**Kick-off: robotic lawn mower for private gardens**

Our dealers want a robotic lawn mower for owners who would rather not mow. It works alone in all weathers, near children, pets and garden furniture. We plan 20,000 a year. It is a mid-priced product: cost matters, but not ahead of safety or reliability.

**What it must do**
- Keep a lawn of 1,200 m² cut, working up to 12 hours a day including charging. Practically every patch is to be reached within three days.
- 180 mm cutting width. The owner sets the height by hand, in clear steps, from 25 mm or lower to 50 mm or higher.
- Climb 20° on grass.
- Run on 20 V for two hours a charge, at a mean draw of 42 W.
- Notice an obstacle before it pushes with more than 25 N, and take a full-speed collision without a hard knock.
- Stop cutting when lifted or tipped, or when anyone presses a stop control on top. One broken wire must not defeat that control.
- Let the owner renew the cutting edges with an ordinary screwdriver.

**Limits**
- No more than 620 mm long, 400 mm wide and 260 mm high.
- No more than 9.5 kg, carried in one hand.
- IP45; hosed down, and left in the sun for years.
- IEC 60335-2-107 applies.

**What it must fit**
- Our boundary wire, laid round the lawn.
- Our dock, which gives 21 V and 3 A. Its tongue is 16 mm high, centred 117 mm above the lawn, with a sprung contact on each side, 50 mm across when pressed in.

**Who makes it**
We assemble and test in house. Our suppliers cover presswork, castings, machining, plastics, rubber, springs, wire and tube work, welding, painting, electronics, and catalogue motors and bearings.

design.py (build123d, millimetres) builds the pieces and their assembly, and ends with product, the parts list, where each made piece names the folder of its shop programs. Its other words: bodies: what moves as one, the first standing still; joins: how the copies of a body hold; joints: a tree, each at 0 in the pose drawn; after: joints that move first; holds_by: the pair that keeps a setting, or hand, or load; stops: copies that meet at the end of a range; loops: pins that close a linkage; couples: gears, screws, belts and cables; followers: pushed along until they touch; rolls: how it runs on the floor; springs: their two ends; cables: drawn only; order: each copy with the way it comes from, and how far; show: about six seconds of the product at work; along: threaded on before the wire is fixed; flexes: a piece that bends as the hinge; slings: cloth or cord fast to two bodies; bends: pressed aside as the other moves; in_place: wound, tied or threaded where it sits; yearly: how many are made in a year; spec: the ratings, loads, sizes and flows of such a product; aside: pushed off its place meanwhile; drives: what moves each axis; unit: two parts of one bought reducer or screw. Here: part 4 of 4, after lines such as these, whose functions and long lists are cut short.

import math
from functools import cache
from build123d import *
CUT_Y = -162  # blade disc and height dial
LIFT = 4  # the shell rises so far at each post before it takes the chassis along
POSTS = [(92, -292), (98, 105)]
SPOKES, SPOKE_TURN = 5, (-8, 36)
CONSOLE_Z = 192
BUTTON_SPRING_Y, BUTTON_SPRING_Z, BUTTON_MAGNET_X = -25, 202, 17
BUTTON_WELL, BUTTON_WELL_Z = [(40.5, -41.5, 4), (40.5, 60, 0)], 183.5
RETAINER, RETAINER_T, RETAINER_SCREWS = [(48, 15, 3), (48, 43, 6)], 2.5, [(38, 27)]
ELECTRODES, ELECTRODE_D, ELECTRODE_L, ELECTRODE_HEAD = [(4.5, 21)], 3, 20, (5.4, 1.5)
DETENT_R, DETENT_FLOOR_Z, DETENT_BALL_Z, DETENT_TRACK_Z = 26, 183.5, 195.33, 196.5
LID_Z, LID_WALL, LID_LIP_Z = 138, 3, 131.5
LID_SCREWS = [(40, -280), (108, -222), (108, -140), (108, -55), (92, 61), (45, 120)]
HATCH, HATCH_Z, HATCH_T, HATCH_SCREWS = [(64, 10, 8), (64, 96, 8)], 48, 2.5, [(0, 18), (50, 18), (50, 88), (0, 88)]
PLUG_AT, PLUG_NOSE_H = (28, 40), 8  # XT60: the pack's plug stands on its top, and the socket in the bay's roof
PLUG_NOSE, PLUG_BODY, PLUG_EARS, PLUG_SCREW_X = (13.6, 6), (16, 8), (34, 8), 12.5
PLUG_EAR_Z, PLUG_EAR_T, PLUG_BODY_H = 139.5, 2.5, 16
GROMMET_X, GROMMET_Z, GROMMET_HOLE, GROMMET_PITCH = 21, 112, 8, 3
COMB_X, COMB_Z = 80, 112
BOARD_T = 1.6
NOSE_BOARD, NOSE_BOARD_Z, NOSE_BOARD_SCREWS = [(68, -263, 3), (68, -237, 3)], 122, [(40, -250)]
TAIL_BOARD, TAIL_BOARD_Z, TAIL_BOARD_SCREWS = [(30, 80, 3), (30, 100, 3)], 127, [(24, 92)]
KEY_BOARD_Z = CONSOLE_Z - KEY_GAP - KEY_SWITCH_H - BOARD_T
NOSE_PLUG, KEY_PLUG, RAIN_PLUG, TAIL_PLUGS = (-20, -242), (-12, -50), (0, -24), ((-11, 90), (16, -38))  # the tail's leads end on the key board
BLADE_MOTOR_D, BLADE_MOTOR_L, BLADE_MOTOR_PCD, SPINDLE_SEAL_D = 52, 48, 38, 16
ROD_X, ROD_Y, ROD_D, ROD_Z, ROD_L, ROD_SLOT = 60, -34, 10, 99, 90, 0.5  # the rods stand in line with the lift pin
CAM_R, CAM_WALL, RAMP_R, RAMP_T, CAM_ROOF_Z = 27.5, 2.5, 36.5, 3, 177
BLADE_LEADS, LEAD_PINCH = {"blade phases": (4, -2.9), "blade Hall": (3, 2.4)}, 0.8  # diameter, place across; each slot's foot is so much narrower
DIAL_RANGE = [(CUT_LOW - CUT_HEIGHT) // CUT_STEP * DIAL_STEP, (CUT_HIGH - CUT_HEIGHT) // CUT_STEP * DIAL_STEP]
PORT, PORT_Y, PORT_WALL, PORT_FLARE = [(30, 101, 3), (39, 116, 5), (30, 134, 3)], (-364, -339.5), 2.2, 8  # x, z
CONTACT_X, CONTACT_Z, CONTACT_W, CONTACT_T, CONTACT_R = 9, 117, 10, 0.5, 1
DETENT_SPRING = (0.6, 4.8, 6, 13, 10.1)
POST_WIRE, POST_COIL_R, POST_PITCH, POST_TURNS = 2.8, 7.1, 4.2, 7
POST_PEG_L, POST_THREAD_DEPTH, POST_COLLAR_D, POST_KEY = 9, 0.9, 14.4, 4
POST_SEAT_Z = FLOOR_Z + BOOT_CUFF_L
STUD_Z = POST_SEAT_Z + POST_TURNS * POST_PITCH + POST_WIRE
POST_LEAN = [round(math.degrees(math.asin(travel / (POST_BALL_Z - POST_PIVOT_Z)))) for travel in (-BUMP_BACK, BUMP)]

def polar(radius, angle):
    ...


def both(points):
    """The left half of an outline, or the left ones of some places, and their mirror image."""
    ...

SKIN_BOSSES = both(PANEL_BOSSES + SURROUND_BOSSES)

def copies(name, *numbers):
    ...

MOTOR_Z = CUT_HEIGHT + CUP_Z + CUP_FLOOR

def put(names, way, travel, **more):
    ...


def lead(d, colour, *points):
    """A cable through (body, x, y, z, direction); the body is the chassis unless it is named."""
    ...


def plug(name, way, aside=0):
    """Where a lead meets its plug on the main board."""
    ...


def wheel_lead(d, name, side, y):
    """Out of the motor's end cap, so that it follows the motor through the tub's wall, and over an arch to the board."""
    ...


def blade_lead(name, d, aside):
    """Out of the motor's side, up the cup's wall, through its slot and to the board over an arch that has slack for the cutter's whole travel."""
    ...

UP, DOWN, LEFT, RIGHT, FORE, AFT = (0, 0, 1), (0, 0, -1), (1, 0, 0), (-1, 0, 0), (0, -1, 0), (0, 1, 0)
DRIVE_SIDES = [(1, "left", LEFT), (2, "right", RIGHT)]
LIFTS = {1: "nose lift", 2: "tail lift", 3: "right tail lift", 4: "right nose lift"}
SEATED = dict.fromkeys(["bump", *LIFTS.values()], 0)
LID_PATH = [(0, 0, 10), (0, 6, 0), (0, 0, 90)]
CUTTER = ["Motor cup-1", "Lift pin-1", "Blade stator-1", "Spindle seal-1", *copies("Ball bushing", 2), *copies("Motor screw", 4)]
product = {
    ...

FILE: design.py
    "springs": [
        {"copy": "Float spring-1", "from": ["cutter", [0, CUT_Y, MOTOR_Z + BLADE_MOTOR_L]], "to": ["dial", [0, CUT_Y, CAM_ROOF_Z]]},
        {"copy": "Detent spring-1", "from": ["chassis", [0, CUT_Y + DETENT_R, DETENT_FLOOR_Z]], "to": ["detent", [0, CUT_Y + DETENT_R, DETENT_FLOOR_Z + DETENT_SPRING[4]]]},
        {"copy": "Button spring-1", "from": ["chassis", [0, BUTTON_SPRING_Y, BUTTON_WELL_Z]], "to": ["button", [0, BUTTON_SPRING_Y, BUTTON_SPRING_Z]]},
    ],
    "slings": [["Bellows-1", "chassis", "cutter"], *[[f"Post boot-{k}", "chassis", f"post {k}"] for k in (1, 2, 3, 4)]],
    "bends": [[buffer, "Shell-1"] for buffer in copies("Bump buffer", 4)],
    "drives": [
        # 20 W at 5,900 rpm through 169:1 at 65%: 3.5 N m at 35 rpm, 0.37 m/s; 2.5 A give the peak, and the 24 degree slope asks 2 N m
        *[{"joint": f"{side} wheel", "by": [f"Wheel stator-{k}", f"Wheel rotor-{k}"], "rated": 3.5, "peak": 7, "speed": 210} for k, side, _ in DRIVE_SIDES],
        {"joint": "blade disc", "by": ["Blade stator-1", "Blade rotor-1"], "rated": 0.17, "peak": 0.28, "speed": 16800},  # 5 A give the peak
    ],
    # Rails: battery 20 V (15 to 21), 2.1 A mean and 10 A peak, through a JST NV plug that fits nowhere else and a 10 A fuse on the main board;
    # dock 21 V 3 A through the two contacts and a 4 A fuse.
    # The logic is fed through diodes from the power key's MOSFET and from the dock, so it starts with a flat pack too: 12 V 0.1 A for the gate drivers;
    # 5 V 0.3 A, stepped down, for Hall sensors and display; 3.3 V from it for the controller, radio and tilt sensor.
    # Left wheel, right wheel and blade motor: an MC33035 with six MOSFETs each (limited to 2.5, 2.5 and 5 A), whose speed the controller sets, a three-core
    # phase lead and a five-core Hall lead; the bridges brake by shorting the windings, and an INA180 gives the controller the blade's current.
    # Stop button: two Hall switches on the key board, by the key lead; either one, or a broken core, clears a latch that brakes all three bridges
    # until the controller arms it anew. A watchdog brakes them if the controller hangs.
    # Display, keys and rain electrodes: key board. Wire coils and the nose's bump and lift sensor: nose board, with a supply and a signal lead.
    # The tail's bump and lift sensor: tail board, on a bus apart from the nose's, with a supply and a signal lead to the key board.
    "cables": [
        *[lead(d, colour, (PLUG_AT[0] + x, PLUG_AT[1] - PLUG_BODY[1] / 2, PLUG_EAR_Z - 3, FORE), (x, -13, PLUG_EAR_Z, (-0.3, -0.95, 0)), plug("battery", DOWN, x))
          for d, colour, x in ((2.8, "red", -5), (2.8, "black", 0), (1.4, "white", 5))],
        *[wheel_lead(d, f"{side} {name}", way[0], y) for _, side, way in DRIVE_SIDES for d, name, y in ((4, "phases", -4), (3, "Hall", 6))],
        *[blade_lead(name, *size) for name, size in BLADE_LEADS.items()],
        *[lead(2, colour, (side * GROMMET_X, PORT_Y[1] - 2.5, CONTACT_Z, AFT), (side * GROMMET_X, -318, CONTACT_Z + 1, AFT), *detour,
               *((GROMMET_X + side * GROMMET_PITCH / 2, y, GROMMET_Z, AFT) for y in (-277, -264)), (60 + 1.4 * side, -226 - 1.4 * side, 111, (0.75, 0.65, 0)),
               *((COMB_X + 2 * side, y, COMB_Z, AFT) for y in (CUT_Y + ROD_Y, CUT_Y)),
               (56 + 2 * side, -112, 130, (-0.5, 0.85, 0)), plug("charger", DOWN, 2 * side))
          for side, colour, detour in ((1, "red", []), (-1, "black", [(-10, -302, 125, (0.8, 0.5, 0.1)), (11, -296, 125, (0.8, 0.5, -0.2))]))],
        *[lead(2, colour, (NOSE_PLUG[0] + 2 * k, NOSE_PLUG[1], NOSE_BOARD_Z + BOARD_T, UP), (-30 + k, -237 + k, 133.5, (-0.95, 0.3, 0)),
               (-68 + 1.4 * k, -222 + 1.4 * k, 124, (-0.7, 0.65, -0.3)), *((2 * k - COMB_X, y, COMB_Z, AFT) for y in (CUT_Y + ROD_Y + 6, CUT_Y)),
               (-76 + 1.3 * k, -90, 130, (0.25, 1, 0)), plug("nose", DOWN, 1.2 * k)) for k, colour in ((-1, "grey"), (1, "white"))],
        # The key lead lies in a loop, so that the lid can be lifted off and the lead unplugged
        lead(4, "grey", plug("keys", UP), (-24, -100, 144, (-1, 0.1, 0.2)), (-62, -55, 150, AFT), (-42, 24, 154, LEFT), (-18, -20, 154, (0.1, -1, 0)),
             (*KEY_PLUG, KEY_BOARD_Z, UP)),
        *[lead(2, colour, (TAIL_PLUGS[0][0] + x, TAIL_BOARD[0][1] + 5, TAIL_BOARD_Z + 5, FORE), (TAIL_PLUGS[0][0] + x, 40, LID_Z - 4, FORE),
               (4 + x, -12, 148, (0.4, -0.85, 0.35)), (TAIL_PLUGS[1][0] + x, TAIL_PLUGS[1][1], KEY_BOARD_Z, UP)) for x, colour in ((-1.5, "grey"), (1.5, "white"))],
        *[lead(1.2, "blue", (x, y, CONSOLE_Z + RETAINER_T - ELECTRODE_L, DOWN), (x / 2, 0, 160, FORE), (math.copysign(1, x), RAIN_PLUG[1], KEY_BOARD_Z, UP))
          for x, y in both(ELECTRODES)],
    ],
    "rolls": {"along": FORE, "wheels": [["left wheel", "Drive wheel-1"], ["right wheel", "Drive wheel-2"], ["caster roll", "Caster half-1", "Caster half-2"]]},
    "order": [
        {"put": ["Tub-1"]},
        put("Guide rod-1", UP, 40), put("Grommet-1", FORE, 10),
        put("Battery socket-1", UP, 30), put(copies("Plug screw", 2), UP, 20),
        {"group": "cutter unit", "steps": [
            {"put": ["Motor cup-1"]}, put(copies("Ball bushing", 2), UP, 40), put("Lift pin-1", FORE, 25), put(["Blade stator-1", "Blade rotor-1"], UP, 120),
            put(copies("Motor screw", 4), DOWN, 20), put("Spindle seal-1", DOWN, 30), put("Bellows-1", DOWN, 100), {"put": ["Cup tie-1"], "in_place": "tied"}]},
        put("@cutter unit", UP, 160), {"put": ["Well tie-1"], "in_place": "tied"}, put("Guide rod-2", UP, 70), put("Float spring-1", UP, 70),
        *[step for k, side, way in DRIVE_SIDES for step in (
            {"group": f"{side} drive", "steps": [
                {"put": [f"Motor cap-{k}"]}, put([f"Axle bearing outer-{k}", f"Axle bearing inner-{k}"], way, 20),
                put([f"{name}-{k}" for name in ("Gear case", "Gear output", "Gear pinion")], (-way[0], 0, 0), 60),
                put([f"Wheel stator-{k}", f"Wheel rotor-{k}"], (-way[0], 0, 0), 35), put(copies("Gear screw", 4 * k - 3, 4 * k), way, 20),
                put(f"Axle seal-{k}", way, 40), put(f"Cross pin-{k}", (0, way[0] * polar(1, SPOKE_TURN[k - 1])[0], polar(1, SPOKE_TURN[k - 1])[1]), 25),
                put(f"Cap O-ring-{k}", (-way[0], 0, 0), 100)]},
            put(f"@{side} drive", way, 110), put(copies("Cap screw", 4 * k - 3, 4 * k), way, 20))],
        put(["Swivel bearing outer-1", "Swivel bearing inner-1"], DOWN, 20), put("Swivel spacer-1", UP, 25),
        put(["Swivel bearing outer-2", "Swivel bearing inner-2"], UP, 20),
        {"group": "caster", "steps": [
            {"put": ["Caster stem-1"]}, put("Caster collar-1", UP, 45), put("Caster collar-2", RIGHT, 45), put("Caster half-1", RIGHT, 50), put("Caster half-2", RIGHT, 40),
            put("Caster washer-1", RIGHT, 20), put("Caster nut-2", RIGHT, 20)]},
        put("@caster", DOWN, 45), put("Caster nut-1", UP, 20),
        {"group": "port", "steps": [{"put": ["Charging port-1"]}, put(copies("Charging contact", 2), FORE, 30), put(copies("Contact screw", 2), FORE, 35)]},
        put("@port", UP, 40), put(copies("Port screw", 2), UP, 30),
        put("Nose board-1", UP, 30), put(copies("Nose board screw", 2), UP, 20), put("Main board-1", UP, 90), put(copies("Main board screw", 5), UP, 30),
        {"group": "lid unit", "steps": [
            {"put": ["Lid-1"]}, put("Lid seal-1", DOWN, 15), put(copies("Rain electrode", 2), UP, 25), put(["Key board-1", "Tail board-1"], DOWN, 60),
            put([*copies("Key board screw", 4), *copies("Tail board screw", 2)], DOWN, 60), put("Display pane-1", UP, 10),
            put(["Keypad film-1", "Breather-1", *copies("Bump buffer", 4)], UP, 15), put("Button spring-1", UP, 15),
            {"group": "button unit", "steps": [{"put": ["Stop button-1"]}, put(copies("Button magnet", 2), DOWN, 10)]},
            put("@button unit", UP, 25), put("Button retainer-1", UP, 45), put(copies("Retainer screw", 2), UP, 15),
            put("Height cam-1", DOWN, 80), put("Dial O-ring-1", UP, 15), put("Detent spring-1", UP, 20), put("Detent ball-1", UP, 10),
            put("Dial-1", UP, 20), put("Dial screw-1", UP, 25), put("Dial cap-1", UP, 5)]},
        {"put": ["@lid unit"], "path": LID_PATH, "aside": {name: (0, 0, LID_PATH[0][2] + 1) for name in (*CUTTER, "Blade rotor-1", "Float spring-1")}},
        put(copies("Lid screw", 2 * len(LID_SCREWS)), UP, 20),
        put("Disc hub-1", DOWN, 25), put("Spindle screw-1", DOWN, 15), put("Set screw-1", LEFT, 10), put("Guard-1", DOWN, 40), put(copies("Guard screw", 4), DOWN, 30),
        {"group": "disc unit", "steps": [
            {"put": ["Blade disc-1"]}, put(copies("Blade insert", 3), DOWN, 12), put(copies("Blade", 3), DOWN, 10), put(copies("Blade screw", 3), DOWN, 12)]},
        put("@disc unit", DOWN, 25), put(copies("Disc screw", 3), DOWN, 20),
        *[put(f"{name}-{k}", way, 45) for k, _, way in DRIVE_SIDES for name in ("Drive wheel", "Wheel washer", "Wheel screw", "Wheel cover")],
        {"group": "battery unit", "steps": [{"put": ["Battery-1"]}, put("Battery pad-1", UP, 10)]}, put("@battery unit", DOWN, 90),
        {"group": "hatch", "steps": [{"put": ["Battery hatch-1"]}, put("Hatch gasket-1", UP, 10)]}, put("@hatch", DOWN, 15),
        put(copies("Hatch screw", len(both(HATCH_SCREWS))), DOWN, 20),
        {"group": "shell unit", "steps": [
            {"put": ["Shell-1"]}, {"group": "surround unit", "steps": [{"put": ["Surround-1"]}, put("Front strip-1", FORE, 15)]}, put("@surround unit", UP, 45),
            put("Top panel-1", UP, 120), put("Rear grip-1", UP, 30), put([*copies("Cover screw", len(SKIN_BOSSES)), *copies("Grip screw", 4)], DOWN, 25),
            put(copies("Shell magnet", 2), DOWN, 15),
            *[step for k, (x, y) in enumerate(both(POSTS), 1) for step in (
                {"group": f"post unit {k}", "steps": [
                    {"put": [f"Post stud-{k}"]}, put(f"Plunger half-{2 * k - 1}", AFT, 15), put(f"Plunger half-{2 * k}", FORE, 15),
                    put(f"Post socket-{k}", DOWN, 40), put(f"Post boot-{k}", DOWN, 20),
                    {"group": f"spring unit {k}", "steps": [{"put": [f"Post foot-{k}"]}, put(f"Post spring-{k}", UP, POST_PEG_L + 1, lead=POST_PITCH, at=[x, y, POST_SEAT_Z])]},
                    put(f"@spring unit {k}", DOWN, 40, lead=POST_PITCH, at=[x, y, STUD_Z])]},
                put(f"@post unit {k}", DOWN, 20))],
            put(copies("Socket screw", 8), DOWN, 25)]},
        put("@shell unit", UP, 200), put(copies("Foot screw", 4), DOWN, 20),
    ],
    "show": [
        {"move": {"height dial": DIAL_RANGE[1]}, "seconds": 0.9}, {"move": {"height dial": 0}, "seconds": 0.7},
        {"move": {"roll": 500, "blade disc": 2880}, "seconds": 2.2, "steady": True},
        {"move": {**SEATED, "bump": POST_LEAN[1] - 1}, "seconds": 0.2}, {"move": {**SEATED, "roll": 300, "caster swivel": 180, "blade disc": 4320}, "seconds": 1.2},
        {"move": {"stop button": 4.4, "blade disc": 4680}, "seconds": 0.4}, {"move": {"stop button": 0}, "seconds": 0.4},
        *[{"move": {**SEATED, LIFTS[k]: height, LIFTS[5 - k]: height}, "seconds": 0.2} for k in (1, 2) for height in (LIFT, 0)],
    ],
    "spec": {"size": [350, 560, 240], "grams": 8200, "volts": 20, "watts": 42, "ip": 45, "run_hours": 2},
}
